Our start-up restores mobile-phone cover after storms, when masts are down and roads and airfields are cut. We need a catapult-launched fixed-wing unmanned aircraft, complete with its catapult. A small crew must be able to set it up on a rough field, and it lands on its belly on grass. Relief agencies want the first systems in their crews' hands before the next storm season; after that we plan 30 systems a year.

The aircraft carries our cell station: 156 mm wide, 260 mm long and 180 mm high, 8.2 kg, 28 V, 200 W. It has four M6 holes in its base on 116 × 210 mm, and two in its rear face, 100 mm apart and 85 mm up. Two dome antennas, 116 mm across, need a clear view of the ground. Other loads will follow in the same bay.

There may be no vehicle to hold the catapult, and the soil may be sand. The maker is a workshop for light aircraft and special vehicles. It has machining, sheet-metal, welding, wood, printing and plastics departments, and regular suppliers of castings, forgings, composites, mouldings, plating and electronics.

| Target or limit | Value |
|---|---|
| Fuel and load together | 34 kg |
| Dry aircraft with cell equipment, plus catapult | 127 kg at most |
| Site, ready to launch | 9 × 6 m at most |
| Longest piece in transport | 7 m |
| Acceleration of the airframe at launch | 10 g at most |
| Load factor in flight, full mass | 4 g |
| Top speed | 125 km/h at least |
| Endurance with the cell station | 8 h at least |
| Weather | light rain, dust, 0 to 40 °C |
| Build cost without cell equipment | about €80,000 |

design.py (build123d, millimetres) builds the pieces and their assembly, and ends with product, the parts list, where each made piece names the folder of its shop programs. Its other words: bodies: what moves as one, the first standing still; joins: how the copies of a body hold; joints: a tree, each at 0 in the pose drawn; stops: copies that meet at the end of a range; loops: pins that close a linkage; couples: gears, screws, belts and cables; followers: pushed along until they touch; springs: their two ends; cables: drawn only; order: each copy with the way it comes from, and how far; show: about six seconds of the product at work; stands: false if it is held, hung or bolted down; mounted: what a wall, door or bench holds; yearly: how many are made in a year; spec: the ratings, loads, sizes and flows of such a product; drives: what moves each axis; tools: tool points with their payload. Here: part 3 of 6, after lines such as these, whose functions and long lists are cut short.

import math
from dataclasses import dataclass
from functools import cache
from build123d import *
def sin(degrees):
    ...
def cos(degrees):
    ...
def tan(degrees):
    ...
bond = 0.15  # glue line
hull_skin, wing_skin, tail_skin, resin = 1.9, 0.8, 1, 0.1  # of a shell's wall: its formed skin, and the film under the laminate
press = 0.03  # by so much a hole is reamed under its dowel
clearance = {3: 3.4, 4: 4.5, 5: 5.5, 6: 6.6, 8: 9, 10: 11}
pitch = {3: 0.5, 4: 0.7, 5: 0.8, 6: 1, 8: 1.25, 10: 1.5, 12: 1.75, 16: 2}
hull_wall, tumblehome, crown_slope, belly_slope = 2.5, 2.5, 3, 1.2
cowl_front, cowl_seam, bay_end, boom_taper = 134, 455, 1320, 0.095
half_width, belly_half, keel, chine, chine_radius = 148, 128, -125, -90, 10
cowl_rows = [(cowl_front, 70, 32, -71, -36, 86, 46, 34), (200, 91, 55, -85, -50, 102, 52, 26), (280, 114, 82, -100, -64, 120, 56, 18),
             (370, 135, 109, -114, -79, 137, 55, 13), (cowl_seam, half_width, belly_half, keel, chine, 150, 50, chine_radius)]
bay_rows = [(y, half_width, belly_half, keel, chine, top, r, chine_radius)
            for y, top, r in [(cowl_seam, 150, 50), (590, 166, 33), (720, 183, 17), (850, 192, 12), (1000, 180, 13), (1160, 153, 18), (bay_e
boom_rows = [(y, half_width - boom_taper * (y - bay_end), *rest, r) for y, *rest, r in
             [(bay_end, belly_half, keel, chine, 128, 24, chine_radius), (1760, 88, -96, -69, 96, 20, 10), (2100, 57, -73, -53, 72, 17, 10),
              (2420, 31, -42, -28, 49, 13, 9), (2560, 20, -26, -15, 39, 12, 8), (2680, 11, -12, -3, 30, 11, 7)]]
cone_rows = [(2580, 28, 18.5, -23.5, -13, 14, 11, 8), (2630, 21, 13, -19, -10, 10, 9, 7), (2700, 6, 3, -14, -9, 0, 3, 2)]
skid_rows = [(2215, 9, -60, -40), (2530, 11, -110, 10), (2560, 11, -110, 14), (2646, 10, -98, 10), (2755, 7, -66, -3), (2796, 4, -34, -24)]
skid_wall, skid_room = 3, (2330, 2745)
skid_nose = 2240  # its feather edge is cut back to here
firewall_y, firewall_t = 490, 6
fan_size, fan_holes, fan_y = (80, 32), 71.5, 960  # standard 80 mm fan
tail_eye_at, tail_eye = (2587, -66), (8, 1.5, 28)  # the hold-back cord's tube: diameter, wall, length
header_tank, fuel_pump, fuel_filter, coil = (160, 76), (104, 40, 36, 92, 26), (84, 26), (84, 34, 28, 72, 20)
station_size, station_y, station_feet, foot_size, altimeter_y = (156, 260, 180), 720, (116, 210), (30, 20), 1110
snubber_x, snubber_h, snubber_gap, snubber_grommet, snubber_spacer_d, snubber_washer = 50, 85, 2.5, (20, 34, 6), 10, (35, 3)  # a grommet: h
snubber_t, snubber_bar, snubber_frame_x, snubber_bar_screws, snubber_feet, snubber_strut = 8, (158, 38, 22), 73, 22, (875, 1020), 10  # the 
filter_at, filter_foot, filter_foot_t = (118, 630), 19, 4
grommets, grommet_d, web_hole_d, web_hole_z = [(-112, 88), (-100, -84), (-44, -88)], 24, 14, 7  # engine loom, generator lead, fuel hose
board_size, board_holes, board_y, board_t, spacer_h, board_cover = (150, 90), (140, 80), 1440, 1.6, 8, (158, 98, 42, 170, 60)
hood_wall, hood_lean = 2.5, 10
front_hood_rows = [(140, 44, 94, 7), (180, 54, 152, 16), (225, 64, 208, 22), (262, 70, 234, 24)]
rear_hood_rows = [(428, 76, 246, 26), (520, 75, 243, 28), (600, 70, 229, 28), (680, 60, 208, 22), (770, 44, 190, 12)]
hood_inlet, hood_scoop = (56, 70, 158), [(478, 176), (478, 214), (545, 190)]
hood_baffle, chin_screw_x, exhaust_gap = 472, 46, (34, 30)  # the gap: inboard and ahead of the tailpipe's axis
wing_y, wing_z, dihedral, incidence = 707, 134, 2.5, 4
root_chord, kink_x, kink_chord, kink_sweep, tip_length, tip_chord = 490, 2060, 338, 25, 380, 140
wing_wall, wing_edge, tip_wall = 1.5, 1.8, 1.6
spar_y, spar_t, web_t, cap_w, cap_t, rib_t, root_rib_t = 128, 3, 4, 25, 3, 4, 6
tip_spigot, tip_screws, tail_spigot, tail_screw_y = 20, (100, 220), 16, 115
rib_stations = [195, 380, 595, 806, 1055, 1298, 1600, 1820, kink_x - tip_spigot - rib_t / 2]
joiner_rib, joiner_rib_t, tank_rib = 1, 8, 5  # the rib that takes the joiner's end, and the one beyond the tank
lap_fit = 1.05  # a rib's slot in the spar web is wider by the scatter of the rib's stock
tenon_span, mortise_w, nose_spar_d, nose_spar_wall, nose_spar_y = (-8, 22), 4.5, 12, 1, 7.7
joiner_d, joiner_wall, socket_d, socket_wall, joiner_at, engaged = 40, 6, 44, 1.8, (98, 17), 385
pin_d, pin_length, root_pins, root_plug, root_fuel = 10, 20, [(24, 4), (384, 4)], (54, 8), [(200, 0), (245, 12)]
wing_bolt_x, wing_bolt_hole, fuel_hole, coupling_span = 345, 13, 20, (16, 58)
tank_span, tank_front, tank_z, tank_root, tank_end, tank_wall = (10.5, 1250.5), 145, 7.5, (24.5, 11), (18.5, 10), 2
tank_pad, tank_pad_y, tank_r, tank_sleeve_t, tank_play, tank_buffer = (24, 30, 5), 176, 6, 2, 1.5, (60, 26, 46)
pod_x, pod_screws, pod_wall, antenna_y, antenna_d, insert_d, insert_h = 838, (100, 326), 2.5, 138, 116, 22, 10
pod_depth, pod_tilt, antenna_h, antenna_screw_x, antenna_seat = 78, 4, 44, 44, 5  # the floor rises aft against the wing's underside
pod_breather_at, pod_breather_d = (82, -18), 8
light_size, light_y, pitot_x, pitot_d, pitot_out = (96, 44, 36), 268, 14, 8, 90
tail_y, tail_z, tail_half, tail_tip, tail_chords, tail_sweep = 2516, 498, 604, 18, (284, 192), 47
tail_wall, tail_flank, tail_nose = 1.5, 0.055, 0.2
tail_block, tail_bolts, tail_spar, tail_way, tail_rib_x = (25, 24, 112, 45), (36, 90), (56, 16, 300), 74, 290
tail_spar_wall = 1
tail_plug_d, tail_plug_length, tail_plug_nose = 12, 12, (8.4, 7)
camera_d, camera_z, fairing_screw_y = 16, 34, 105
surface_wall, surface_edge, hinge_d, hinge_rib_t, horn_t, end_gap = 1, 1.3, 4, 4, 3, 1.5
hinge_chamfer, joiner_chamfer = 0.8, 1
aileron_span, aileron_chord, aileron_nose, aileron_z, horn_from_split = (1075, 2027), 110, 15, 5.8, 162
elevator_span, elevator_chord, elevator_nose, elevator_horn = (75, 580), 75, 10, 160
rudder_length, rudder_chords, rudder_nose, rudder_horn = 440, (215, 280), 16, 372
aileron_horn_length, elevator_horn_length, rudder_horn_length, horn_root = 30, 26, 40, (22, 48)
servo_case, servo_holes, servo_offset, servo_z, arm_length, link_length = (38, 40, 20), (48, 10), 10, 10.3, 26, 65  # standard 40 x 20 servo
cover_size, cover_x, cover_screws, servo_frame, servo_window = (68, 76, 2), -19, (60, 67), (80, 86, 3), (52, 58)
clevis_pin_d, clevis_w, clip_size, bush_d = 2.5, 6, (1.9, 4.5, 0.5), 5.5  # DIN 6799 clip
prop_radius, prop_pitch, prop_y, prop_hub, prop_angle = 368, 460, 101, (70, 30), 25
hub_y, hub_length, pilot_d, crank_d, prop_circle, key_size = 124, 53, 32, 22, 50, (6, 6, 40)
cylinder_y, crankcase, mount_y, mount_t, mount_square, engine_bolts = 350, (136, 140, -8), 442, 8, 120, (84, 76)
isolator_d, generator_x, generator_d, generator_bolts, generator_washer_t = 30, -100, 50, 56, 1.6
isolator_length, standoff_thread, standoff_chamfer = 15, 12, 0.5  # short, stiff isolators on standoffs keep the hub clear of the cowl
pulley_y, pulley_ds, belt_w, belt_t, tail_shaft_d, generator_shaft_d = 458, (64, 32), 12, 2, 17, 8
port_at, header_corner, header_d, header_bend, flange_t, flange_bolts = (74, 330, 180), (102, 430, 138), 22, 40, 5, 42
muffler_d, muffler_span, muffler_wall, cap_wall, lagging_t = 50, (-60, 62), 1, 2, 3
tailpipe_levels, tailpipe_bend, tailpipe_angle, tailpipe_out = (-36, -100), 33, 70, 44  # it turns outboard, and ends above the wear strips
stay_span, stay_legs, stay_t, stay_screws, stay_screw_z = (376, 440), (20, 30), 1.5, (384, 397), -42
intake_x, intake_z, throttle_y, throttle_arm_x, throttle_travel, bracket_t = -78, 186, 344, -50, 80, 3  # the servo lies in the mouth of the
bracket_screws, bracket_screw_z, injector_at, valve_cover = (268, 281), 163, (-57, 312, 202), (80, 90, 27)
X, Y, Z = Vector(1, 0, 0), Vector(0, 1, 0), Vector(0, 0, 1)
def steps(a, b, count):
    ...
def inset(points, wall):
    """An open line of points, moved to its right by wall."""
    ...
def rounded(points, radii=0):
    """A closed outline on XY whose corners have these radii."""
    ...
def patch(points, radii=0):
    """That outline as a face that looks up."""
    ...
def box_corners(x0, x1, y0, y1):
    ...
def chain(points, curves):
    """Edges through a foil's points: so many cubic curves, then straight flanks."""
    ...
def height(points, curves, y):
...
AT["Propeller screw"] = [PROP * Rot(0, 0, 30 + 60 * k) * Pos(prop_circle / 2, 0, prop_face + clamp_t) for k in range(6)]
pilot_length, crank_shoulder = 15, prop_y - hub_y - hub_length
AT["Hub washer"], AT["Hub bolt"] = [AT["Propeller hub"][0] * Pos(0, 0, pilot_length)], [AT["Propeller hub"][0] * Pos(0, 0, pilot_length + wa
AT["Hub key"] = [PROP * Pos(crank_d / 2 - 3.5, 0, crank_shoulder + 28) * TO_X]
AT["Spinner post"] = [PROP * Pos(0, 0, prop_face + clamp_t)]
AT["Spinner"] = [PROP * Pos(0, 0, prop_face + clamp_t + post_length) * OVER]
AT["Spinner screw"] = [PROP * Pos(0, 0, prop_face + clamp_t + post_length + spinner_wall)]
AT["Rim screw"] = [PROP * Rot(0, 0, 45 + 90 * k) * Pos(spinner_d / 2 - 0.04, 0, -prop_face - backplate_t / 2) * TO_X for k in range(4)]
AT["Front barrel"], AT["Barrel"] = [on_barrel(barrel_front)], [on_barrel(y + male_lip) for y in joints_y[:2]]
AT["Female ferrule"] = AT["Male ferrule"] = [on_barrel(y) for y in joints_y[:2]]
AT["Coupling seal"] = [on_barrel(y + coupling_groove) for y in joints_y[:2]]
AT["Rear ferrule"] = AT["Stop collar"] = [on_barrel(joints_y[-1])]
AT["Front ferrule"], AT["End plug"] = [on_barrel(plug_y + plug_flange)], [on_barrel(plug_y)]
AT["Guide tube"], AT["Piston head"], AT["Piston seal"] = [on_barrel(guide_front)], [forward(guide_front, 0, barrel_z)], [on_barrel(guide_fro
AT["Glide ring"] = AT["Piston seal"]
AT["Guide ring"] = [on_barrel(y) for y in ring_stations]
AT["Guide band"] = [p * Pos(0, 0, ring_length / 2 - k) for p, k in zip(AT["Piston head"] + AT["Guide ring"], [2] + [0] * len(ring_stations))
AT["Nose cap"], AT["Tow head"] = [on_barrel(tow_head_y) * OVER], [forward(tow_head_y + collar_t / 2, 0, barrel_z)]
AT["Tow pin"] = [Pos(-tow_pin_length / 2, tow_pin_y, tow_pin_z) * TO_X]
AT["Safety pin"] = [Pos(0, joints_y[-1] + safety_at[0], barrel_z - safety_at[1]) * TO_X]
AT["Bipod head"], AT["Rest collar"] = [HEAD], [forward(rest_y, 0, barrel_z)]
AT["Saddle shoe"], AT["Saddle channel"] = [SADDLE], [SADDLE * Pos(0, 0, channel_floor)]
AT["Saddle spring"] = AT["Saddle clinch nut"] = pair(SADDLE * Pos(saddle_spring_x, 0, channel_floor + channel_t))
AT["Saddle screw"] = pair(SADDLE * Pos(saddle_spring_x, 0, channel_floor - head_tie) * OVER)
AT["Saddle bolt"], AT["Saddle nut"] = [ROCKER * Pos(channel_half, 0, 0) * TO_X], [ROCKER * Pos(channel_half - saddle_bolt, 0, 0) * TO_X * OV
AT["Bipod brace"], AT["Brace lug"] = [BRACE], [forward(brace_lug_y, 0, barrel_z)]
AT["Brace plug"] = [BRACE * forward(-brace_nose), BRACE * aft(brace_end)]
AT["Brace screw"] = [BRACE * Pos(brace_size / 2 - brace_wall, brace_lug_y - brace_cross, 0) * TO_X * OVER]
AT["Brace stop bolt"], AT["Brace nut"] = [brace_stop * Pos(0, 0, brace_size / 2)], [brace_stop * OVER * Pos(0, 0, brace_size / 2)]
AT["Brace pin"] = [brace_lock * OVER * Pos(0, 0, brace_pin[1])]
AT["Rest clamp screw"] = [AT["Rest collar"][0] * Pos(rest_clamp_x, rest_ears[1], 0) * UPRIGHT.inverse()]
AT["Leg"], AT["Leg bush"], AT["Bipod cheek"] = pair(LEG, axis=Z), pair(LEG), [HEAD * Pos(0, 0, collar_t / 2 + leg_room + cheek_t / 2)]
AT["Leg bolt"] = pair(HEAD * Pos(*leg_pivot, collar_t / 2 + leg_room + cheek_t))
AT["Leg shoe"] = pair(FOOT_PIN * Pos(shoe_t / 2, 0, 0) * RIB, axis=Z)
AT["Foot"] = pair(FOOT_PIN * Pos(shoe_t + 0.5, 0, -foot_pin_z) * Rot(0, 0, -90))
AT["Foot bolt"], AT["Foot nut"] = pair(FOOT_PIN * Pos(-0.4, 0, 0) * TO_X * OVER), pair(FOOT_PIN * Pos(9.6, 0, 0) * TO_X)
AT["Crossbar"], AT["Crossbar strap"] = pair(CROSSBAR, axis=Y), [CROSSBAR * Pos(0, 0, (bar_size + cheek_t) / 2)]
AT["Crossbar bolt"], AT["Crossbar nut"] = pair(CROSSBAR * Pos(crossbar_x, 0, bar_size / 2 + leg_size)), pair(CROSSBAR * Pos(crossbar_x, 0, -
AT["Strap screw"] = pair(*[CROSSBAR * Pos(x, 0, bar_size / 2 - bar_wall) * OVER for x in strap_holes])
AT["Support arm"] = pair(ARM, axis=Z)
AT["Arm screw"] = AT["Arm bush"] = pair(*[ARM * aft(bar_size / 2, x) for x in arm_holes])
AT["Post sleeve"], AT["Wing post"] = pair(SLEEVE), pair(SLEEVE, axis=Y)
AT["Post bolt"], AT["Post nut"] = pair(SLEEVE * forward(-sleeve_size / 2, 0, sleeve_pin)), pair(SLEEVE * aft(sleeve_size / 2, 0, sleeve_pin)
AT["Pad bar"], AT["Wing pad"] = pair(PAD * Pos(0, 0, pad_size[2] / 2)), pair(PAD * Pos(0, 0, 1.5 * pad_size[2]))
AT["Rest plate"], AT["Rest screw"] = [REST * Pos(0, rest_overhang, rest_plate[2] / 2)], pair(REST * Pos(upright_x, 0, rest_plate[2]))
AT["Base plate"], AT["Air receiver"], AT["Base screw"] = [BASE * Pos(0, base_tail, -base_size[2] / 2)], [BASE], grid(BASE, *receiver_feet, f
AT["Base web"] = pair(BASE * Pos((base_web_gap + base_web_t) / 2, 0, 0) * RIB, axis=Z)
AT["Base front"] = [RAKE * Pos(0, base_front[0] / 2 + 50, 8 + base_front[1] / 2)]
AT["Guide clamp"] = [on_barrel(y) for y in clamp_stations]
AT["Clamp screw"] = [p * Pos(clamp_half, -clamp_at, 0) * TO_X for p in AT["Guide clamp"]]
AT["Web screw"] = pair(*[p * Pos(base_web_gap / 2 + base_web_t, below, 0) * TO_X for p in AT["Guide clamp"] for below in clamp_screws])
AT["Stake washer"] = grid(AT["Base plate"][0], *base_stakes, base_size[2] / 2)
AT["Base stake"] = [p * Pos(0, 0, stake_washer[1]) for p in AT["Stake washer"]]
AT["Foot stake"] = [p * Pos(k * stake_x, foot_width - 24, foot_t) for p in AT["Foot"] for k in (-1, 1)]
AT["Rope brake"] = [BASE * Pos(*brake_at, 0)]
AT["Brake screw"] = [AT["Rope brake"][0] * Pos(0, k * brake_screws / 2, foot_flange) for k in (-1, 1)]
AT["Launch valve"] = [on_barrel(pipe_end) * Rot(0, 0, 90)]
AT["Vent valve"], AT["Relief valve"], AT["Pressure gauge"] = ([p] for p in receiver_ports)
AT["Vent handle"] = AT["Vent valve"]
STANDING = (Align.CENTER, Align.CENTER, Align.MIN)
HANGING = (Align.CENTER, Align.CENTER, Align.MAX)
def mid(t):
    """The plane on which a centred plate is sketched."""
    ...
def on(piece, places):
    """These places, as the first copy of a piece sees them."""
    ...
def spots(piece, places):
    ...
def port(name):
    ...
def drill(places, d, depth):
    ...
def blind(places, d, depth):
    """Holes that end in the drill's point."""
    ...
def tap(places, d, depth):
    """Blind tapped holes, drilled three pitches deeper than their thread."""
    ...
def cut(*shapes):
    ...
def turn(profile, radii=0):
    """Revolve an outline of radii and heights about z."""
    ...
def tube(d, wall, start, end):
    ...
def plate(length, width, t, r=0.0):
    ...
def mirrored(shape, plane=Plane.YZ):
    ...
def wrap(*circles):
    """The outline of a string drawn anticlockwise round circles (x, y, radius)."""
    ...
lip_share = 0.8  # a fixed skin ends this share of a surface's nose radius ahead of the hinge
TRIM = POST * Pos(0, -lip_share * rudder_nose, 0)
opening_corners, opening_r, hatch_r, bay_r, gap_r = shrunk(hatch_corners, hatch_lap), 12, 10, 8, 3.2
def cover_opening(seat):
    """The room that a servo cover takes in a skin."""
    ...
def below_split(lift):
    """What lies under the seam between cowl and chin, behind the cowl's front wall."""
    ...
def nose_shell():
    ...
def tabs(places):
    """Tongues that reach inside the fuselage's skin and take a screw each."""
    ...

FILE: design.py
def make_chin():
    x, y = header_corner[:2]
    with BuildPart() as part:
        add(nose_shell())
        with Locations(*[p * Pos(0, -3, -3.1) for p in AT["Nose screw"]]):
            Box(10, 16, 14, align=HANGING)
        add(hull(cowl_rows, -0.05, count=6), mode=Mode.INTERSECT)
        add(below_split(-0.1), mode=Mode.INTERSECT)
        cut(prism(patch(box_corners(x - exhaust_gap[0], 2 * half_width, y - exhaust_gap[1], cowl_seam + 20), 12), Plane.XY, 2 * keel, 0))
        tabs(AT["Chin screw"])
        drill(AT["Nose screw"], 2.8, 15)
    return part.part


def make_front_hood():
    width, tall, level = hood_inlet
    with BuildPart() as part:
        add(hood(front_hood_rows))
        cut(hood(front_hood_rows, hood_wall, before=-6, after=2), hull(cowl_rows, -bond, count=6))
        cut(prism(patch(box_corners(-width / 2, width / 2, level - tall / 2, level + tall / 2), 12), across(0), -front_hood_rows[-1][0], 0))
    return part.part


def make_rear_hood():
    with BuildPart() as part:
        add(hood(rear_hood_rows))
        room = hood(rear_hood_rows, hood_wall, before=2, after=-12)
        baffle = block(-100, 100, hood_baffle, hood_baffle + hood_wall, 0, 300)  # it shuts the engine's hot air off from the scoops
        cut(room - [baffle, *[rod(point(p, 0, 0, 10), point(p, 0, 0, -100), 11) for p in AT["Hood screw"]]])
        cut(hull(cowl_rows, -0.5, count=6), hull(bay_rows, -0.05, count=24))
        cut(prism(patch(hood_scoop, 4), Plane.YZ, -100, 100), *[rod(p.position, p.position + 100 * Z, 10) for p in HOSE])
        drill(AT["Hood screw"], 2.8, 16)
    return part.part


def skid_blade(wall=0.0):
    def section(y):
        a, b = next((a, b) for a, b in zip(skid_rows, skid_rows[1:]) if y <= b[0])
        _, half, bottom, top = (u + (v - u) * (y - a[0]) / (b[0] - a[0]) for u, v in zip(a, b))
        return across(y) * rounded(box_corners(wall - half, half - wall, bottom + 1.5 * wall, top - wall), 0.6 * (half - wall))
    stations = [r[0] for r in skid_rows]
    return Solid.make_loft([section(y) for y in ([skid_room[0], *stations[1:-2], skid_room[1]] if wall else stations)], ruled=True)


def ventral_skid():
    """It is bonded under the boom, and its cone closes the boom's end with a spigot. Landings wear it, and it is renewed."""
    ahead, eye = TRIM * block(-50, 50, -500, 0.2, -200, 100), AT["Tail eye"][0]
    spigot = hull(cone_rows, hull_wall + 1, after=-80, count=3) & TRIM * block(-50, 50, (lip_share - 1) * rudder_nose - 3 + bond, 1, -200, 100)
    with BuildPart() as part:
        add(skid_blade())
        cut(hull(boom_rows, -bond, count=30) & ahead, block(-50, 50, 0, skid_nose, -200, 100))
        add([hull(cone_rows, count=4) - ahead, spigot])
        cut(skid_blade(skid_wall) - [hull(boom_rows, -skid_wall, count=30) & ahead.moved(Pos(0, skid_wall, 0)), rod(point(eye, 0, 0, -20), point(eye, 0, 0, 20), 15)])
        drill([eye], tail_eye[0] + 0.1, tail_eye[2])
        drill([Pos(0, y, hull_row(y)[3]) for y in (2420, 2520)], 10, 8)  # the powder leaves here
    return SKID_NEST * part.part


def make_ventral_skid():
    with BuildPart() as part:
        add(ventral_skid())
    return part.part


# ---------------------------------------------------------------- bought units in the fuselage
def unit(size, screw, fins=0):
    """A case on a flange with four holes, its socket on top."""
    length, width, tall, *holes = size
    with BuildPart() as part:
        with BuildSketch():
            RectangleRounded(length, width, 3)
        extrude(amount=3)
        with BuildSketch():
            RectangleRounded(holes[0] - 2.5 * screw, width, 4)
        extrude(amount=tall - 4)
        Box(0.3 * length, 14, tall, align=STANDING)
        for k in (-1, 1) if fins else ():
            with Locations((0, k * (width / 4 + 4), tall - 4)), GridLocations(6, 0, fins, 1):
                Box(3, width / 2 - 8, 12, mode=Mode.SUBTRACT)
        drill(grid(Location(), *holes), clearance[screw], 4)
    return part.part


def make_header_tank():
    length, d = header_tank
    with BuildPart() as part:
        with Locations((0, 0, d / 2 + 1)):
            Cylinder(d / 2, length, rotation=(0, 90, 0))
        fillet(part.edges().filter_by(GeomType.CIRCLE), 14)
        with BuildSketch():
            RectangleRounded(tank_feet[0] + 14, tank_feet[1] + 12, 4)
        extrude(amount=3)
        drill(grid(Location(), *tank_feet), clearance[4], 4)
    return part.part


def make_fuel_filter():
    length, d = fuel_filter
    with BuildPart() as part:
        with Locations((0, 0, d / 2 + 1)):
            Cylinder(d / 2, length - 30, rotation=(0, 90, 0))
            Cylinder(3, length, rotation=(0, 90, 0))
        with BuildSketch(), Locations((0, filter_foot / 2 + 1)):
            RectangleRounded(filter_feet + 11, filter_foot + 9, 4)
        extrude(amount=filter_foot_t)
        drill(on("Fuel filter", AT["Filter screw"]), clearance[4], filter_foot_t + 1)
    return part.part


def make_grommet(hole=grommet_d, wall=firewall_t, thick=4, lip=1.5, flange=2):
    r, t, end = hole / 2, wall / 2, wall / 2 + flange
    with BuildPart() as part:
        turn([(r - thick, -end), (r + lip, -end), (r + lip, -t), (r, -t), (r, t), (r + lip, t), (r + lip, end), (r - thick, end)])
    return part.part


def make_snubber_grommet():
    hole, d, flange = snubber_grommet
    return make_grommet(hole, snubber_t, (hole - snubber_spacer_d) / 2 - snubber_gap, (d - hole) / 2, flange)


def make_base_station():
    _, length, tall = station_size
    with BuildPart() as part:
        Box(*station_size, align=STANDING)
        fillet(part.edges().filter_by(Axis.Z), 8)
        with Locations((0, 0, tall)), GridLocations(12, 0, 11, 1):
            Box(8, length, 40, mode=Mode.SUBTRACT)
        with Locations(*[(x, length / 2, 120) for x in (-40, 0, 40)]):
            Cylinder(7, 16, rotation=(90, 0, 0))
        drill(on("Base station", AT["Payload isolator"] + AT["Snubber spacer"]), 6, 14)
    return part.part


def make_arming_switch():
    with BuildPart() as part:
        Box(26, 16, 16, align=HANGING)
        turn([(0, 0), (5, 0), (5, 9), (1.6, 9), (2.6, 22), (0, 23)])
        with GridLocations(16, 0, 2, 1):
            Box(0.8, 6.3, 23, align=HANGING)
    return part.part


def make_master_switch():
    return make_arming_switch()


def make_vent_fitting():
    with BuildPart() as part:
        Box(20, 14, 14, align=HANGING)
        turn([(0, 0), (5, 0), (5, 9), (3, 9), (3, 20), (3.5, 20), (2.6, 26), (0, 26)])
        add([rod((x, 0, -8), (x, 24, -8), 6) for x in (-5.5, 5.5)])
    return part.part


def make_fuel_valve():
    with BuildPart() as part:
        turn([(0, -28), (3, -28), (3, -12), (5, -12), (5, 0), (9, 0), (8, 2.5), (0, 2.5)])
    return part.part


def make_vent_outlet():
    with BuildPart() as part:
        add(make_fuel_valve())
        drill([Location()], 4, 30)
    return part.part


def make_static_port():
    with BuildPart() as part:
        turn([(0.6, -14), (1.6, -14), (1.6, -5), (3.2, -5), (3.2, 0), (7, 0), (6, 1.2), (0.6, 1.2)])
    return part.part


def make_tail_eye():
    d, wall, length = tail_eye
    return tube(d, wall, -length / 2, length / 2)


def make_bay_fan():
    size, tall = fan_size
    with BuildPart() as part:
        with BuildSketch():
            RectangleRounded(size, size, 4)
            Circle(size / 2 - 2, mode=Mode.SUBTRACT)
        extrude(amount=tall)
        Cylinder(17, tall - 2, align=STANDING)
        with PolarLocations(0, 2, 45, 180):
            Box(size, 3, 3, align=STANDING)
        with Locations((0, 0, tall / 2 + 1)), PolarLocations(26, 7):
            Box(20, 22, 1.5, rotation=(55, 0, 0))
        drill(grid(Location(), fan_holes, fan_holes), clearance[4], tall)
    return part.part


def make_stub_antenna():
    with BuildPart() as part:
        turn([(0, -10), (4, -10), (4, 0), (10, 0), (10, 4), (4, 10), (3, 38), (0, 38)], [0, 0, 0, 0, 0, 0, 2, 0])
    return part.part


def make_satellite_antenna():
    with BuildPart() as part:
        Cylinder(25, 14, align=STANDING)
        fillet(part.edges().sort_by(Axis.Z)[-1], 9)
    return part.part


def make_radio_dipole():
    with BuildPart() as part:
        Box(14, 170, 3, align=STANDING)
        Box(10, 14, 7, align=STANDING)
    return part.part


def make_power_board():
    with BuildPart() as part:
        with BuildSketch():
            Rectangle(*board_size)
            with GridLocations(*board_holes, 2, 2):
                Circle(1.6, mode=Mode.SUBTRACT)
        extrude(amount=board_t)
    return part.part


def make_board_cover():
    length, width, tall, *holes = board_cover
    with BuildPart() as part:
        with BuildSketch():
            RectangleRounded(holes[0] + 10, holes[1] + 14, 4)
        extrude(amount=3)
        with BuildSketch():
            RectangleRounded(length, width, 5)
        extrude(amount=tall)
        with BuildSketch():
            RectangleRounded(length - 4, width - 4, 3)
        extrude(amount=tall - 2, mode=Mode.SUBTRACT)
        with BuildSketch(Plane.XY.offset(tall)):
            with GridLocations(0, 62, 1, 2):
                RectangleRounded(length - 24, 18, 4)
            with GridLocations(10, 0, 12, 1):
                SlotOverall(28, 4, rotation=90)
        extrude(amount=-2, mode=Mode.SUBTRACT)
        drill(grid(Location(), *holes), clearance[3], 4)
    return part.part


# ---------------------------------------------------------------- wing
def hinge_gap(hinge, run, nose):
    """The room that a control surface and its hinge ribs take from a fixed skin."""
    return hinge * prism(patch(box_corners(-0.1, run + 0.1, -lip_share * nose, 300), gap_r), Plane.XY, -60, 60)


def flipped(*shapes):
    """Cutters for a lower skin, which is modelled dome up."""
    return [s.mirror(Plane.XY) for s in shapes]


POD_WAY = POD * Pos(6, 72, 0)
WING_SKIN, WING_LAMINATE, TAIL_SKIN, TAIL_LAMINATE = (0, wing_skin), (wing_skin + resin, wing_wall), (0, tail_skin), (tail_skin + resin, tail_wall)


@cache
def wing_top(layer):
    with BuildPart() as part:
        add(skin(wing_upper, layer, 0, kink_x))
        cut(hinge_gap(WING_HINGE, aileron_run, aileron_nose))
        drill(tip_seats[1], 4, 4)
    return part.part


@cache
def wing_bottom(layer):
    home = WING.inverse()
    holes = [(p, clearance[5]) for p in port("Hard point")] + [(POD_WAY, 10), (AT["Wing bolt"][0] * Pos(0, 0, 4), wing_bolt_hole)] + [(WING * p, 4) for p in tip_seats[0]]
    with BuildPart() as part:
        add(skin(wing_lower, layer, 0, kink_x))
        cut(*flipped(hinge_gap(WING_HINGE, aileron_run, aileron_nose), *[cover_opening(home * seat) for seat in seats[:2]]))
        cut(*flipped(*[rod(point(home * p, 0, 0, -6), point(home * p, 0, 0, 6), d) for p, d in holes]))
    return part.part


def make_port_wing_upper_skin():
    return wing_top(WING_SKIN)


def make_starboard_wing_upper_skin():
    return mirrored(wing_top(WING_SKIN))


def make_port_wing_lower_skin():
    return mirrored(wing_bottom(WING_SKIN))


def make_starboard_wing_lower_skin():
    return wing_bottom(WING_SKIN)


def make_port_wing_upper_laminate():
    return wing_top(WING_LAMINATE)


def make_starboard_wing_upper_laminate():
    return mirrored(wing_top(WING_LAMINATE))


def make_port_wing_lower_laminate():
    return mirrored(wing_bottom(WING_LAMINATE))


def make_starboard_wing_lower_laminate():
    return wing_bottom(WING_LAMINATE)


def wing_inside(x, end):
    """A section of the room between the wing's skins, from its nose back to end."""
    return Face(foil_outline(wing_upper(x), wing_lower(x), wing_wall + bond)) & patch(box_corners(-10, end, -100, 100))


def socket_spot(x):
    """Where the joiner's axis passes a station of the wing."""
    origin, axis = point(WING.inverse() * JOINER), way(WING.inverse() * JOINER, Z)
    return tuple(origin + axis * ((x - origin.X) / axis.X))[1:]

@cache
def make_port_root_rib():
    with BuildPart() as part:
        with BuildSketch(mid(root_rib_t)):
            add(wing_inside(root_rib_t, root_chord - 50))
            with Locations(socket_spot(root_rib_t / 2)):
                Circle(socket_d / 2 + 0.25, mode=Mode.SUBTRACT)
            with Locations(*root_fuel):
                Circle(7, mode=Mode.SUBTRACT)
            with Locations((314, 6)):
                SlotOverall(76, 18, mode=Mode.SUBTRACT)
            add(patch(box_corners(spar_y - mortise_w / 2, spar_y + mortise_w / 2, tenon_span[0] - 0.1, tenon_span[1] + 0.1)), mode=Mode.SUBTRACT)
        extrude(amount=root_rib_t)
        drill([Pos(*root_plug)], 16, root_rib_t)
        drill(on("Port root rib", port("Incidence pin")), pin_d - press, 10)
    return part.part


def make_starboard_root_rib():
    return mirrored(make_port_root_rib(), Plane.XY)


lap_z, cable_way = 8, 42  # where ribs and spar web are halved into each other, and how far behind the nose the cables run


def wing_rib(k):
    x, t, last = rib_stations[k], rib_ts[k], k == len(rib_stations) - 1
    lower, upper = (tuple(point(cap, x - spar_middle))[1:] for cap in (LOWER_CAP, UPPER_CAP))
    with BuildPart() as part:
        with BuildSketch(mid(t)):
            add(wing_inside(x + t / 2, trailing(x) - 40 if last else web_front(x + t / 2) - 0.1))
            with Locations((leading(x) + cable_way, 3)):
                SlotOverall(32, 12, mode=Mode.SUBTRACT)
            if not last:
                add(patch(box_corners(-10, leading(x) + nose_spar_y + nose_spar_d / 2 + bond, -50, 50)), mode=Mode.SUBTRACT)
                with Locations(Pos(*lower) * Rot(0, 0, incidence) * Pos(0, -4), Pos(*upper) * Pos(0, 4)):
                    Rectangle(cap_w + 0.3, cap_t + 8.2, mode=Mode.SUBTRACT)
                add(patch(box_corners(spar_y - spar_t / 2 - 0.1, spar_y + spar_t / 2 + 0.1, -50, lap_z + 0.1)), mode=Mode.SUBTRACT)
            if x < engaged:
                with Locations(socket_spot(x)):
                    Circle(socket_d / 2 + 0.1 + t / 2 * tan(dihedral), mode=Mode.SUBTRACT)
            if x < tank_span[1]:
                with Locations((0, tank_z)):
                    add(Face(tank_section(x - t / 2, -tank_sleeve_t, tank_play)), mode=Mode.SUBTRACT)
            elif k > tank_rib:
                with Locations((spar_y + 42 + (45 if last else 12), 6)):
                    SlotOverall(30 if last else 64, 16, mode=Mode.SUBTRACT)
        extrude(amount=t)
        if last:
            drill([Pos(trailing(x) - aileron_chord, aileron_z)], hinge_d + 2, t)
    return part.part


def make_spar_web():
    def edge(cap, x, lift):
        return x, point(cap, x - spar_middle).Z + lift
    low, high = cap_t / 2 + spar_t / 2 * tan(incidence) + 0.06, -cap_t / 2 - 0.06
    windows = [x for a, b in zip(rib_stations[1:], rib_stations[2:]) for x in steps(a, b, round((b - a) / 52))[1:-1] if all(abs(x - u) > 30 for u in cable_holes)]
    with BuildPart() as part:
        with BuildSketch(mid(spar_t)):
            add(patch([edge(LOWER_CAP, x, low) for x in spar_span] + [edge(UPPER_CAP, x, high) for x in spar_span[::-1]]))
            add(patch(box_corners(0.3, spar_span[0] + 1, *tenon_span)))
            for x, t in zip(rib_stations[:-1], rib_ts):
                add(patch(box_corners(x - t * lap_fit / 2, x + t * lap_fit / 2, lap_z - 0.1, 60)), mode=Mode.SUBTRACT)
            with Locations(*[(x, web_hole_z) for x in cable_holes]):
                Circle(web_hole_d / 2, mode=Mode.SUBTRACT)
            with Locations(*[(x, (edge(LOWER_CAP, x, 0)[1] + edge(UPPER_CAP, x, 0)[1]) / 2) for x in windows]):
                Circle(14, mode=Mode.SUBTRACT)
        extrude(amount=spar_t)
    return part.part


def make_spar_cap():
    """Fillets of adhesive each side of the web, over a glass scrim that keeps carbon and aluminium apart, take its shear."""
    return plate(spar_span[1] - spar_span[0] - 0.4, cap_w, cap_t)


def make_nose_spar():
    """It lies in a bed of adhesive behind the seam of the two skins, and lines them up."""
    half = (spar_span[1] - spar_span[0]) / 2 - 0.5
    return tube(nose_spar_d, nose_spar_wall, -half, half)


def hinge_web(hinge, nose, span, ceiling, floor, tabs):
    """The web ahead of a control surface, slotted for the hinge ribs."""
    back = -nose - 3
    slant = way(hinge, X)
    along = steps(*[(x - point(hinge, 0, y).X) / slant.X for x, y in zip(span, (back - web_t, back))], 4)
    stations = [(u, point(hinge, u, back)) for u in along]
    with BuildPart() as part:
        with BuildSketch(mid(web_t)):
            add(patch([(u, floor(p.X, p.Y) - p.Z) for u, p in stations[::4]] + [(u, ceiling(p.X, p.Y) - p.Z) for u, p in stations[::-1]]))
            with Locations(*[(u, 0) for u in tabs]):
                Rectangle(hinge_rib_t + 0.2, 8.2, mode=Mode.SUBTRACT)
        extrude(amount=web_t)
    return part.part


def make_rear_web():
    return hinge_web(WING_HINGE, aileron_nose, spar_span, wing_ceiling, wing_floor, wing_hinges)


def make_wing_joiner():
    with BuildPart() as part:
        add(tube(joiner_d, joiner_wall, -root_x - engaged, root_x + engaged))
        chamfer(part.edges().filter_by(GeomType.CIRCLE).group_by(SortBy.RADIUS)[-1], joiner_chamfer)
        drill(on("Wing joiner", AT["Wing bolt"]), 6, 12)
    return part.part


def make_centre_socket():
    half = root_x - hull_wall - 1.2
    return tube(socket_d, socket_wall, -half, half)


def make_wing_socket_tube():
    with BuildPart() as part:
        add(tube(socket_d, socket_wall, -socket_length / 2, socket_length / 2))
        drill(on("Wing socket tube", port("Wing bolt")), clearance[6], 6)
    return part.part


def make_socket_plug():
    with BuildPart() as part:
        Cylinder(socket_d / 2 - socket_wall - 0.1, rib_t)
    return part.part


def tank_body(wall=0.0):
    """The tank with its ends rounded, or with wall the room in it."""
    body = span_loft(lambda x: tank_section(x, wall), tank_span[0] + wall, tank_span[1] - wall)
    faces = body.faces().sort_by(Axis.X)
    return body.fillet(tank_r - wall, faces[0].edges() + faces[-1].edges())


def make_wing_tank():
    with BuildPart() as part:
        add(tank_body())
        cut(tank_body(tank_wall))
        drill(on("Wing tank", port("Tank fitting")), 5, 2 * tank_wall)
    return part.part


def make_tank_fitting():
    with BuildPart() as part:
        turn([(2, 0), (6.5, 0), (6.5, 2), (3, 3), (3, 24), (3.5, 24), (2.6, 30), (2, 30)])
    return part.part


def make_fuel_coupling():
    """Socket and insert, latched together; each half shuts as they are parted."""
    start, end = coupling_span
    with BuildPart() as part:
        turn([(3.45, start), (5, start), (5, 28), (7, 28), (7, 44), (5, 44), (5, 48), (3, 48), (3, end), (2, end), (2, 30), (3.45, 30)])
    return part.part


def make_tank_sleeve():
    """Drawn as the ribs squeeze it above and below."""
    span = tank_span[0] + 20, tank_span[1] - 20
    with BuildPart() as part:
        add(span_loft(lambda x: tank_section(x, -tank_sleeve_t, tank_play), *span))
        cut(span_loft(lambda x: tank_section(x, -0.02), span[0] - 1, span[1] + 1))
    return part.part


def make_wing_receptacle():
    with BuildPart() as part:
        turn([(0, -10), (8, -10), (8, 0), (10, 0), (10, 3), (8, 3), (8, 16), (0, 16)])
    return part.part


def make_wing_plug():
    with BuildPart() as part:
        turn([(8, 0), (11, 0), (11, 14), (8, 16), (7, 26), (0, 26), (0, 8), (8, 8)])
    return part.part


@cache
def make_starboard_wing_tip():
    return mirrored(wing_tip())


@cache
def wing_tip():
    def outside(x):
        return foil_outline(wing_upper(kink_x + x), wing_lower(kink_x + x))

    def inside(x):
        return foil_outline(wing_upper(kink_x + x, 14), wing_lower(kink_x + x, 14), tip_wall)
    skid_x, (screws, light_screws) = tip_length - 40, ([TIP.inverse() * p for p in port(name)] for name in ("Tip screw", "Light screw"))
    spigot = Face(foil_outline(wing_upper(kink_x), wing_lower(kink_x), wing_wall + 0.25)) & patch(box_corners(0, trailing(kink_x) - 60, -50, 50))
    stations = (42, 60, 95, 140, 190, 240, 285)
    window = patch([(y, wing_ceiling(kink_x, y) - 3) for y in stations] + [(y, wing_floor(kink_x, y) + 3) for y in (stations[-1], stations[1], stations[0])])
    with BuildPart() as part:
        add(span_loft(outside, 0, tip_length))
        with BuildSketch(Plane.YZ.offset(tip_length)), Locations((light_y, 2)):
            SlotOverall(light_size[0] + 4, 28)
        extrude(amount=-24, taper=12)
        with BuildSketch(Plane.YZ.offset(skid_x)):
            add(patch([(230, -5), (290, -26), (312, -26), (316, -1)], [0, 20, 4, 0]))
        extrude(amount=3, both=True)
        add(prism(spigot, Plane.YZ, 0.5 - tip_spigot, 0))
        cut(span_loft(inside, 3, tip_length - 26) - rod((pitot_x, 20, 2), (pitot_x, leading(kink_x + pitot_x) + 26, 2), 14))
        cut(prism(window, Plane.YZ, -tip_spigot, 4) - [rod(p.position, point(p, 0, 0, -11), 9) for p in screws])
        drill(screws, 2.8, 12)
        drill(light_screws, 2.3, 16)
        drill([Pos(tip_length, light_y, 2) * TO_X], 6, 30)
    return NEST * part.part


def make_port_wing_tip():
    with BuildPart() as part:
        add(wing_tip())
        drill(on("Port wing tip", AT["Pitot probe"]), pitot_d + 0.1, 30)
    return part.part


def make_position_light():
    length, out, tall = light_size
    with BuildPart() as part:
        with BuildSketch():
            SlotOverall(length, 26)
        extrude(amount=3)
        add(Solid.make_loft([Pos(0, 0, z) * Wire(Edge.make_ellipse(a * (length / 2 - 11), b * tall / 2))
                             for z, a, b in ((3, 0.95, 0.7), (0.35 * out, 1, 1), (0.7 * out, 0.8, 0.85), (0.93 * out, 0.42, 0.45), (out, 0.12, 0.13))]))
        drill(on("Position light", port("Light screw")), 3.2, 3.5)
    return part.part


def make_pitot_probe():
    r = pitot_d / 2
    with BuildPart() as part:
        turn([(1, -25), (r, -25), (r, pitot_out - 6), (1.6, pitot_out), (1, pitot_out)])
    return part.part


def make_pod():
    columns, screws = on("Pod", port("Pod screw")), on("Pod", port("Antenna screw"))
    wing = on("Pod", [WING])[0] * span_loft(lambda x: foil_outline(wing_upper(x), wing_lower(x)), pod_x - 100, pod_x + 100)
    bosses = [rod(point(p, 0, 0, -10), point(p, 0, 0, 100), 15) for p in columns] + [rod(p.position, point(p, 0, 0, -17), 9) for p in screws]
    with BuildPart() as part:
        add(pod_body())
        cut(pod_body(pod_wall) - bosses, Pos(0, 0, -0.05) * wing, block(-100, 100, pod_screws[0], root_chord, 0, 100))
        drill(columns, clearance[5], 6)
        cut(*[rod(p.position, point(p, 0, 0, 100), 10.5) for p in columns])
        drill(screws, 2.8, 15)
        drill([POD_FLOOR * Pos(0, antenna_y)], 12, 4)
        drill([Pos(0, *pod_breather_at) * TO_X], pod_breather_d, 100)
    return part.part


def make_hard_point():
    with BuildPart() as part:
        turn([(2.5, 0), (insert_d / 2, 0), (insert_d / 2, 2), (6, 4), (6, insert_h), (2.5, insert_h)])
    return part.part


def make_pod_antenna():
    r, screws = antenna_d / 2, on("Pod antenna", port("Antenna screw"))
    with BuildPart() as part:
        with BuildSketch(Plane.XZ):
            with BuildLine():
                Polyline((0, antenna_h), (0, 0), (r, 0), (r, 3))
                TangentArc((0, antenna_h), (r, 3), tangent=(1, 0))
            make_face()
        revolve(axis=Axis.Z)
        drill(screws, 3.8, antenna_seat + 1)
        cut(*[rod(p.position, point(p, 0, 0, antenna_h), 7.5) for p in screws])
    return part.part


# ---------------------------------------------------------------- tailplane
def block_opening():
    width, front, back, _ = tail_block
    return prism(patch(box_corners(-width / 2 - 0.7, width / 2 + 0.7, front - 0.7, back + 0.7), 1.6), Plane.XY, 0, 40)


def tail_dome(layer):
    """A layer of the tailplane's shell from tip to tip, opened for the elevators and the block."""
    with BuildPart() as part:
        add(skin(tail_foil, layer, 0, tail_half))
        cut(hinge_gap(TAIL_HINGE, elevator_run, elevator_nose))
        mirror(about=Plane.YZ)
        cut(block_opening())
    return part.part


def tail_bottom(layer):
    opening = cover_opening(TAIL.inverse() * seats[2])
    with BuildPart() as part:
        add(tail_dome(layer))
        cut(*flipped(opening, opening.mirror(Plane.YZ)))
        drill(on("Tailplane lower skin", AT["Tailplane tip screw"]), 3.2, 4)
    return part.part

def make_tailplane_upper_skin():
    return tail_dome(TAIL_SKIN)


def make_tailplane_lower_skin():
    return tail_bottom(TAIL_SKIN)


def make_tailplane_upper_laminate():
    return tail_dome(TAIL_LAMINATE)


def make_tailplane_lower_laminate():
    return tail_bottom(TAIL_LAMINATE)


def tail_ceiling(x, y):
    return height(inset(tail_foil(x)[0], tail_wall + bond), 1, y)


def tail_inside(x, wall=0.0):
    """A section of the room between the tailplane's skins, ahead of its web."""
    end = tail_edges(x)[1] - elevator_chord - (elevator_nose + 3 + web_t) * math.hypot(1, tail_slope) - 0.1
    return Face(foil_outline(tail_foil(x), tail_foil(x), tail_wall + bond + wall)) & patch(box_corners(-10, end, -50, 50))


def tail_rib(x):
    with BuildPart() as part:
        with BuildSketch(mid(rib_t)):
            add(tail_inside(x + rib_t / 2))
            with Locations((tail_spar[0], 0)):
                Circle(tail_spar[1] / 2 + 0.1, mode=Mode.SUBTRACT)
            with Locations((tail_way + 30, 0)):
                SlotOverall(72, 12, mode=Mode.SUBTRACT)
        extrude(amount=rib_t)
    return part.part


def make_tailplane_web():
    return hinge_web(TAIL_HINGE, elevator_nose, (0.1, tail_half - 0.3), tail_ceiling, lambda x, y: -tail_ceiling(x, y), tail_hinges)


def make_tailplane_spar():
    return tube(tail_spar[1], tail_spar_wall, -tail_spar[2], tail_spar[2])


def make_tailplane_block():
    width, front, back, tall = tail_block
    with BuildPart() as part:
        with Locations((0, (front + back) / 2)):
            Box(width, back - front, tall)
        drill([Pos(0, y) for y in tail_bolts], clearance[6], tall)
        drill([Pos(0, tail_way), Pos(0, tail_way) * TO_X], 9, tall)
        drill([Pos(0, tail_spar[0]) * TO_X], tail_spar[1] + 0.1, width)
        blind([Pos(0, tail_spar[0], -tall / 2) * OVER], 5 - press, 8)
        blind([Pos(0, tail_way, -tall / 2) * OVER], tail_plug_d, tail_plug_length)
        tap([Pos(0, fairing_screw_y, tall / 2)], 4, 10)
    return part.part


def make_tail_receptacle():
    r, (d, deep) = tail_plug_d / 2 - 0.05, tail_plug_nose
    with BuildPart() as part:
        turn([(0, -tail_plug_length), (r, -tail_plug_length), (r, 0), (d / 2 + 0.6, 0), (d / 2 + 0.1, -1), (d / 2 + 0.1, -deep - 0.5), (0, -deep - 0.5)])
    return part.part


def make_tail_plug():
    """It mates as the tailplane is set on its dowel."""
    r, (d, deep) = tail_plug_d / 2 - 0.05, tail_plug_nose
    with BuildPart() as part:
        turn([(0, -deep), (d / 2 - 0.5, -deep), (d / 2, 1 - deep), (d / 2, 0.1), (r, 0.1), (r, tail_plug_length), (0, tail_plug_length)])
    return part.part


def make_tailplane_tip():
    foil = tail_foil(tail_half)
    lead, trail = tail_edges(tail_half)
    screws = [tip.inverse() * screw for tip, screw in zip(AT["Tailplane tip"], AT["Tailplane tip screw"])]  # one tip fits either side

    def section(x, fat, short):
        points = [(lead + short + (y - lead) * (1 - 1.3 * short / (trail - lead)), z * fat) for y, z in foil[0]]
        return Plane.YZ.offset(x) * foil_outline((points, 1), (points, 1))
    with BuildPart() as part:
        add(Solid.make_loft([section(0, 1, 0), section(0.45 * tail_tip, 0.92, 4), section(0.85 * tail_tip, 0.62, 15), section(tail_tip, 0.35, 26)]))
        add(prism(tail_inside(tail_half, 0.1), Plane.YZ, -tail_spigot, 0))
        room = prism(tail_inside(tail_half, 2.5) & patch(box_corners(lead + 14, trail - elevator_chord - 22, -20, 20)), Plane.YZ, -tail_spigot, 6)
        cut(room - rod((-tail_spigot / 2, tail_screw_y, -20), (-tail_spigot / 2, tail_screw_y, 20), 9))
        drill(screws, 2.3, 11)
    return part.part


def make_tail_fairing():
    def dome(x):
        points = inset(tail_foil(x)[0], -0.3)
        floor = [points[-1], (points[-1].X, -40), (points[0].X, -40), points[0]]
        return Wire(chain(points, 1) + chain(floor, 0))
    screw, camera = on("Tail fairing", AT["Fairing screw"] + AT["Tail camera"])
    with BuildPart() as part:
        add([fairing_body(), rod(point(camera, 0, 0, 4), point(camera, 0, 0, -18), camera_d + 5)])
        bosses = [rod(point(screw, 0, 0, -4), point(screw, 0, 0, 50), 13), rod(camera.position, point(camera, 0, 0, -18), camera_d + 5)]
        cut(fairing_body(2) - bosses, span_loft(dome, 0, 50), span_loft(dome, -50, 0))
        cut(rod(screw.position, point(screw, 0, 0, 50), 8.5))
        drill([screw], clearance[4], 5)
        drill([camera], camera_d + 0.2, 24)
    return part.part


def make_tail_camera():
    with BuildPart() as part:
        turn([(0, -22), (camera_d / 2, -22), (camera_d / 2, 7), (6, 7), (5, 5), (0, 6)])
    return part.part


# ---------------------------------------------------------------- control surfaces, servos and pushrods
def rudder_chord(x):
    return rudder_chords[0] + (rudder_chords[1] - rudder_chords[0]) * (x / rudder_length + 0.5)


def horn_slot(x):
    return prism(patch(box_corners(x - 2, x + 2, -6, horn_root[1] - 2), 1.5), Plane.XY, 0, 30)


def surface_skin(nose, chord, length, horn=None):
    """Half a surface, slotted where the horn comes through."""
    with BuildPart() as part:
        add(skin(lambda x: surface_foil(nose, chord(x)), (0, surface_wall), -length / 2, length / 2))
        if horn is not None:
            cut(horn_slot(horn))
    return part.part


def aileron_skin(horn=None):
    return surface_skin(aileron_nose, lambda x: aileron_chord, aileron_length, horn)


def elevator_skin(horn=None):
    return surface_skin(elevator_nose, lambda x: elevator_chord, elevator_length, horn)


def make_rudder_port_skin():
    return surface_skin(rudder_nose, rudder_chord, rudder_length)


def make_rudder_starboard_skin():
    return surface_skin(rudder_nose, lambda x: rudder_chord(-x), rudder_length, -rudder_horn_x)


def surface_inside(nose, chord):
    foil = surface_foil(nose, chord)
    return Face(foil_outline(foil, foil, surface_wall + 0.1)) & patch(box_corners(-nose, chord * (1 - 1.4 / (nose - surface_edge)), -nose, nose))


def surface_rib(nose, chord):
    with BuildPart() as part:
        with BuildSketch(mid(rib_t)):
            add(surface_inside(nose, chord))
            Circle(bush_d / 2, mode=Mode.SUBTRACT)
        extrude(amount=rib_t)
    return part.part


def horn(nose, chord, length):
    """A rib of the surface that reaches out through its skin to the pushrod's pin."""
    with BuildPart() as part:
        with BuildSketch(mid(horn_t)):
            add(surface_inside(nose, chord))
            add(wrap((0, -length, 4.5), (horn_root[1], 0, 1), (horn_root[0], 0, 1)))
            Circle(hinge_d / 2 + 0.5, mode=Mode.SUBTRACT)
        extrude(amount=horn_t)
        drill([Pos(0, -length)], clevis_pin_d + 0.1, horn_t)
    return part.part


def hinge_rib(nose, chord=0.0, drop=0.0, tongue=None):
    """A tab in the web, a tongue between the skins, and a tail that fills the gap beside the surface."""
    web, tongue = -nose - 3, tongue or nose - 1.5
    side = [(web - web_t, 4), (web + 0.05, 4), (web + 0.05, tongue), (gap_r + 0.5 - lip_share * nose, tongue)]
    tail = [(0, nose), (chord, surface_edge - drop), (chord, -surface_edge - drop), (0, -nose)] if chord else [(7, 7), (7, -7)]
    with BuildPart() as part:
        with BuildSketch(mid(hinge_rib_t)):
            add(patch(side + tail + [(y, -z) for y, z in side[::-1]]))
        extrude(amount=hinge_rib_t)
        drill([Location()], hinge_d + 0.05, hinge_rib_t)
    return part.part


def make_hinge_bush():
    with BuildPart() as part:
        turn([(2.03, -3.25), (bush_d / 2 + 0.03, -3.25), (bush_d / 2 + 0.03, 0), (4.75, 0), (4.75, 0.75), (2.03, 0.75)])
    return part.part


def hinge_rod(run):
    with BuildPart() as part:
        Cylinder(hinge_d / 2, run)
        chamfer(part.edges().filter_by(GeomType.CIRCLE), hinge_chamfer)
    return part.part


def make_servo():
    tall, length, width = servo_case
    with BuildPart() as part:
        with BuildSketch(Plane.YZ.offset(-5)), Locations((-servo_offset, 0)):
            RectangleRounded(length, width, 2)
        extrude(amount=-tall)
        with BuildSketch(Plane.YZ.offset(lug_face)), Locations((-servo_offset, 0)):
            RectangleRounded(servo_holes[0] + 7, width - 2, 1.5)
        extrude(amount=-2.5)
        add(rod((-5, 0, 0), (-3.4, 0, 0), 13))
        drill([Pos(-3.4, 0, 0) * TO_X], 6.06, 9)
        drill([Pos(-5 - tall, -servo_offset, 0) * TO_X], 9, 2)  # socket for the lead's plug
        drill([Pos(0, -servo_offset, 0) * p for p in servo_screws], 3.4, 3)
    return part.part


def lever():
    """A servo arm or throttle lever in the plane x = 0."""
    return prism(wrap((0, 0, 5.5), (0, -arm_length, 3.2)), Plane.YZ, -1.5, 1.5) - rod((-2, 0, -arm_length), (2, 0, -arm_length), clevis_pin_d + 0.1)


def make_servo_arm():
    with BuildPart() as part:
        add([lever(), rod((-12, 0, 0), (0, 0, 0), 6), rod((-3.3, 0, 0), (2.6, 0, 0), 8)])
    return part.part


@cache
def make_servo_cover():
    length, width, t = cover_size
    with BuildPart() as part:
        with BuildSketch():
            with Locations((cover_x, 0)):
                RectangleRounded(length, width, 5)
            with Locations((0, servo_offset - 1.5)):
                RectangleRounded(horn_t + 2, 40, 2, mode=Mode.SUBTRACT)
        extrude(amount=-t)
        with Locations(*[(lug_face - 2.5 - 5, k * (servo_holes[0] / 2 + 0.4), 0) for k in (-1, 1)]):
            Box(10, 8, servo_z + 9, align=STANDING)
        drill([Pos(0, 0, servo_z) * p for p in servo_screws], 2.3, 13)
        drill(grid(Pos(cover_x, 0), *cover_screws), clearance[3], 3)
    return part.part


def make_mirrored_servo_cover():
    return mirrored(make_servo_cover())


def make_servo_frame():
    with BuildPart() as part:
        with BuildSketch(mid(servo_frame[2])):
            RectangleRounded(*servo_frame[:2], 6)
            RectangleRounded(*servo_window, 2, mode=Mode.SUBTRACT)
        extrude(amount=servo_frame[2])
        drill(grid(Location(), *cover_screws), 3, 4)
    return part.part


def make_clevis():
    with BuildPart() as part:
        add(prism(patch(box_corners(-3.5, 14, -3, 3), [2.9, 0, 0, 2.9]), Plane.YZ, -clevis_w / 2, clevis_w / 2))
        add(rod((0, 14, 0), (0, 21, 0), 5.6))
        cut(block(-1.6, 1.6, -4, 12, -4, 4), rod((0, 11, 0), (0, 22, 0), 3))
        drill([TO_X], clevis_pin_d, 4)
    return part.part


def make_clevis_pin():
    r, (groove, _, t), neck = clevis_pin_d / 2 - 0.01, clip_size, clevis_w + 0.1
    with BuildPart() as part:
        turn([(0, -1), (2.25, -1), (2.25, 0), (r, 0), (r, neck), (groove / 2, neck), (groove / 2, neck + t + 0.05), (r, neck + t + 0.05), (r, neck + 1.3), (r - 0.3, neck + 1.6), (0, neck + 1.6)])
    return part.part


def make_clevis_clip():  # DIN 6799
    groove, outside, t = clip_size
    with BuildPart() as part:
        with BuildSketch():
            Circle(outside / 2)
            Circle(groove / 2, mode=Mode.SUBTRACT)
            add(patch(box_corners(0, outside, -0.42 * groove, 0.42 * groove)), mode=Mode.SUBTRACT)
        extrude(amount=t)
    return part.part


# ---------------------------------------------------------------- engine, generator and propeller
head_half, head_span, head_levels, inlet_z = 44, (300, 402), (150, 215), 40  # inlet: the injector's barb


def intake_flange():
    return wrap((0, -24, 6.5), (2, 0, 16.5), (0, 24, 6.5), (-2, 0, 16.5))

def make_engine():
    width, tall, level = crankcase
    with BuildPart() as part:
        add(prism(patch(box_corners(-width / 2, width / 2, level - tall / 2, level + tall / 2), 22), across(0), -mount_y, -265))
        add(Solid.make_cone(58, 28, 85, Plane((0, 265, 0), z_dir=-Y)))
        with Locations((0, cylinder_y, level + tall / 2)):
            Cylinder(35, head_levels[0] - level - tall / 2, align=STANDING)
        with Locations(*[(0, cylinder_y, z) for z in range(74, head_levels[0], 8)]):
            Cylinder(54, 2.5)
        add(prism(patch(box_corners(8 - head_half, head_half - 8, head_span[0] + 8, head_span[1]), 10), Plane.XY, *head_levels))
        for z in range(head_levels[0], head_levels[1], 9):
            add(prism(patch(box_corners(-head_half, head_half, head_span[0], head_span[1] - 14), 12), Plane.XY, z, z + 2))
        boss = point(PORT, 0, 0, -13)
        add([rod((30, boss.Y, boss.Z), boss, 22), prism(wrap((-flange_bolts / 2, 0, 8), (0, -6, 11), (flange_bolts / 2, 0, 8), (0, 6, 11)), Plane(PORT), -22, 0)])
        elbow = Vector(intake_x, manifold_back - 16, intake_z)
        add([prism(intake_flange(), Plane(AT["Throttle body"][0]), -12, 0), rod(elbow, elbow + 16 * Y, 31), rod(elbow, (-30, manifold_back - 4, intake_z), 28),
             rod(injector_at, (*injector_at[:2], intake_z), 16), block(bracket_x + bracket_t, -19, bracket_screws[0] - 7, head_span[0] + 12, bracket_screw_z - 6, bracket_screw_z + 6)])
        with Locations(elbow):
            Sphere(16)
        add([rod((x, cylinder_y - 62, 58), (x, cylinder_y - 46, head_levels[0] + 6), 12) for x in (-16, 16)])
        cut(rod((0, 170, 0), (0, mount_y, 0), 28.1), rod(AT["Throttle body"][0].position, point(AT["Throttle body"][0], 0, 0, 10), 40))
        drill([PORT], header_d - 3, 8)
        drill([aft(manifold_back, intake_x, intake_z)], 26, 14)
        for name, d, depth in (("Engine bolt", 8, mount_t + 16), ("Exhaust screw", 6, flange_t + 14), ("Throttle body screw", 5, 17), ("Bracket screw", 4, 12),
                               ("Stay screw", 5, stay_t + 12), ("Spark plug", 10, 13), ("Injector", 10, 12)):
            drill(AT[name], d, depth)
    return part.part


def make_valve_cover():
    width, length, tall = valve_cover
    with BuildPart() as part:
        with BuildSketch(Plane.XY.offset(head_levels[1] + 0.05)), Locations((0, cylinder_y + 3)):
            RectangleRounded(width, length, 32)
        extrude(amount=tall)
        fillet(part.faces().sort_by(Axis.Z)[-1].edges(), tall - 2)
    return part.part


def make_crankshaft():
    nose, end = prop_y - hub_y + pilot_length - 1, prop_y - pulley_y - 26
    with BuildPart() as part:
        turn([(0, end), (tail_shaft_d / 2, end), (tail_shaft_d / 2, prop_y - pulley_y), (14, prop_y - pulley_y), (14, crank_shoulder), (crank_d / 2, crank_shoulder),
              (crank_d / 2, nose - 1), (crank_d / 2 - 1, nose), (0, nose)])
        cut(block(tail_shaft_d / 2 - 0.5, 20, -10, 10, end, end + 10))
        with BuildSketch(on("Crankshaft", AT["Hub key"])[0]):
            SlotOverall(key_size[2], key_size[0])
        extrude(amount=key_size[1], mode=Mode.SUBTRACT)
        drill([Pos(0, 0, nose)], 10, 30)
    return part.part


def make_hub_key():
    with BuildPart() as part:
        with BuildSketch():
            SlotOverall(key_size[2], key_size[0])
        extrude(amount=key_size[1])
    return part.part


def make_engine_mount():
    half, ear = mount_square / 2 + 14, generator_bolts / 2 + 10
    with BuildPart() as part:
        with BuildSketch(mid(mount_t)):
            RectangleRounded(2 * half, 2 * half, 14)
            add(patch(box_corners(generator_x - 22, 0, -ear, ear), 12))
            Circle(18, mode=Mode.SUBTRACT)
            with Locations((generator_x, 0)):
                SlotCenterToCenter(6, 12, mode=Mode.SUBTRACT)
            with Locations(*spots("Engine mount", AT["Generator screw"])):
                SlotCenterToCenter(6, clearance[4] + 1.5, mode=Mode.SUBTRACT)
        extrude(amount=mount_t)
        drill(on("Engine mount", AT["Engine bolt"]), clearance[8], 12)
        drill(on("Engine mount", AT["Engine isolator"]), 6, 12)
    return part.part


def make_engine_standoff():
    """Tapped from both ends: for the isolator's stud, and for the screw through the firewall."""
    with BuildPart() as part:
        Cylinder(isolator_d / 2, standoff_length, align=STANDING)
        chamfer(part.edges().filter_by(GeomType.CIRCLE), standoff_chamfer)
        drill([Pos(0, 0, standoff_length)], 6 - pitch[6], standoff_length)
        drill([Pos(0, 0, standoff_length), OVER], 6, standoff_thread)
    return part.part


def make_generator():
    with BuildPart() as part:
        Cylinder(generator_d / 2, 60, align=HANGING)
        chamfer(part.edges().sort_by(Axis.Z)[0], 4)
        with Locations((0, 0, -30)), PolarLocations(generator_d / 2, 12):
            Box(3, 3, 36, mode=Mode.SUBTRACT)
        with BuildSketch():
            add(wrap((0, -generator_bolts / 2, 7), (1, 0, 20), (0, generator_bolts / 2, 7), (-1, 0, 20)))
        extrude(amount=-10)
        drill([Location()], generator_shaft_d + 0.06, 52)
        drill(on("Generator", AT["Generator washer"]), 4, mount_t + 9)
    return part.part


def make_generator_rotor():
    end = pulley_y - mount_y + 26
    with BuildPart() as part:
        add(rod((0, 0, -51.9), (0, 0, end), generator_shaft_d))
        cut(block(generator_shaft_d / 2 - 0.5, 10, -5, 5, end - 10, end))
    return part.part


def pulley(d, bore):
    r, hub, land = d / 2, bore / 2 + 6.5, belt_w + 2.4
    with BuildPart() as part:
        turn([(bore / 2 + 0.01, 0), (r + 3, 0), (r + 3, 2), (r, 2), (r, land), (r + 3, land), (r + 3, land + 2), (hub, land + 2), (hub, 26), (bore / 2 + 0.01, 26)])
        drill([Pos(hub, 0, pulley_screw_z) * TO_X], 4, hub)
    return part.part


def make_belt():
    def loop(t):
        return wrap((0, 0, pulley_ds[0] / 2 + t), (generator_x, 0, pulley_ds[1] / 2 + t))
    with BuildPart() as part:
        with BuildSketch():
            add(loop(belt_t))
            add(loop(0), mode=Mode.SUBTRACT)
        extrude(amount=belt_w)
    return part.part


header_wall, header_end = 1, muffler_span[1] - 20


def bent_tube(d, wall, start, corner, end, radius):
    with BuildPart() as part:
        with BuildLine() as path:
            FilletPolyline(start, corner, end, radius=radius)
        with BuildSketch(Plane(start, z_dir=corner - start)):
            Circle(d / 2)
            Circle(d / 2 - wall, mode=Mode.SUBTRACT)
        sweep(path=path.line)
    return part.part


def make_exhaust_header():
    return bent_tube(header_d, header_wall, point(PORT, 0, 0, 1), Vector(header_corner), Vector(*header_corner[:2], header_end), header_bend)


def make_header_wrap():
    return bent_tube(header_d + 2 * lagging_t, lagging_t - 0.1, point(PORT, 0, 0, 24), Vector(header_corner), Vector(*header_corner[:2], muffler_span[1] + 2), header_bend)


def tailpipe_line(top=tailpipe_levels[0], out=tailpipe_out):
    corner = Vector(0, 0, tailpipe_levels[1])
    return Vector(0, 0, top), corner, corner + Vector(sin(tailpipe_angle), 0, -cos(tailpipe_angle)) * out


def make_tailpipe():
    return bent_tube(header_d, header_wall, *tailpipe_line(), tailpipe_bend)


def make_tailpipe_wrap():
    return bent_tube(header_d + 2 * lagging_t, lagging_t - 0.1, *tailpipe_line(muffler_span[0] - 3, tailpipe_out - 12), tailpipe_bend)


def make_muffler_stay():
    """An angle from the crankcase to the muffler's lower cap."""
    outer = [(0, stay_legs[1]), (0, 0), (stay_legs[0], 0)]
    with BuildPart() as part:
        with BuildSketch(Plane.YZ):
            add(patch(outer + [tuple(p)[:2] for p in inset(outer, -stay_t)[::-1]], [0, 2 * stay_t, 0, 0, stay_t, 0]))
        extrude(amount=(stay_span[1] - stay_span[0]) / 2, both=True)
        drill(on("Muffler stay", AT["Stay screw"]), clearance[5], 2 * stay_t)
    return part.part


def make_exhaust_flange():
    with BuildPart() as part:
        with BuildSketch(mid(flange_t)):
            add(wrap((-flange_bolts / 2, 0, 8), (0, -6, 11), (flange_bolts / 2, 0, 8), (0, 6, 11)))
            Circle(header_d / 2 + 0.1, mode=Mode.SUBTRACT)
        extrude(amount=flange_t)
        drill(on("Exhaust flange", AT["Exhaust screw"]), clearance[6], 8)
    return part.part
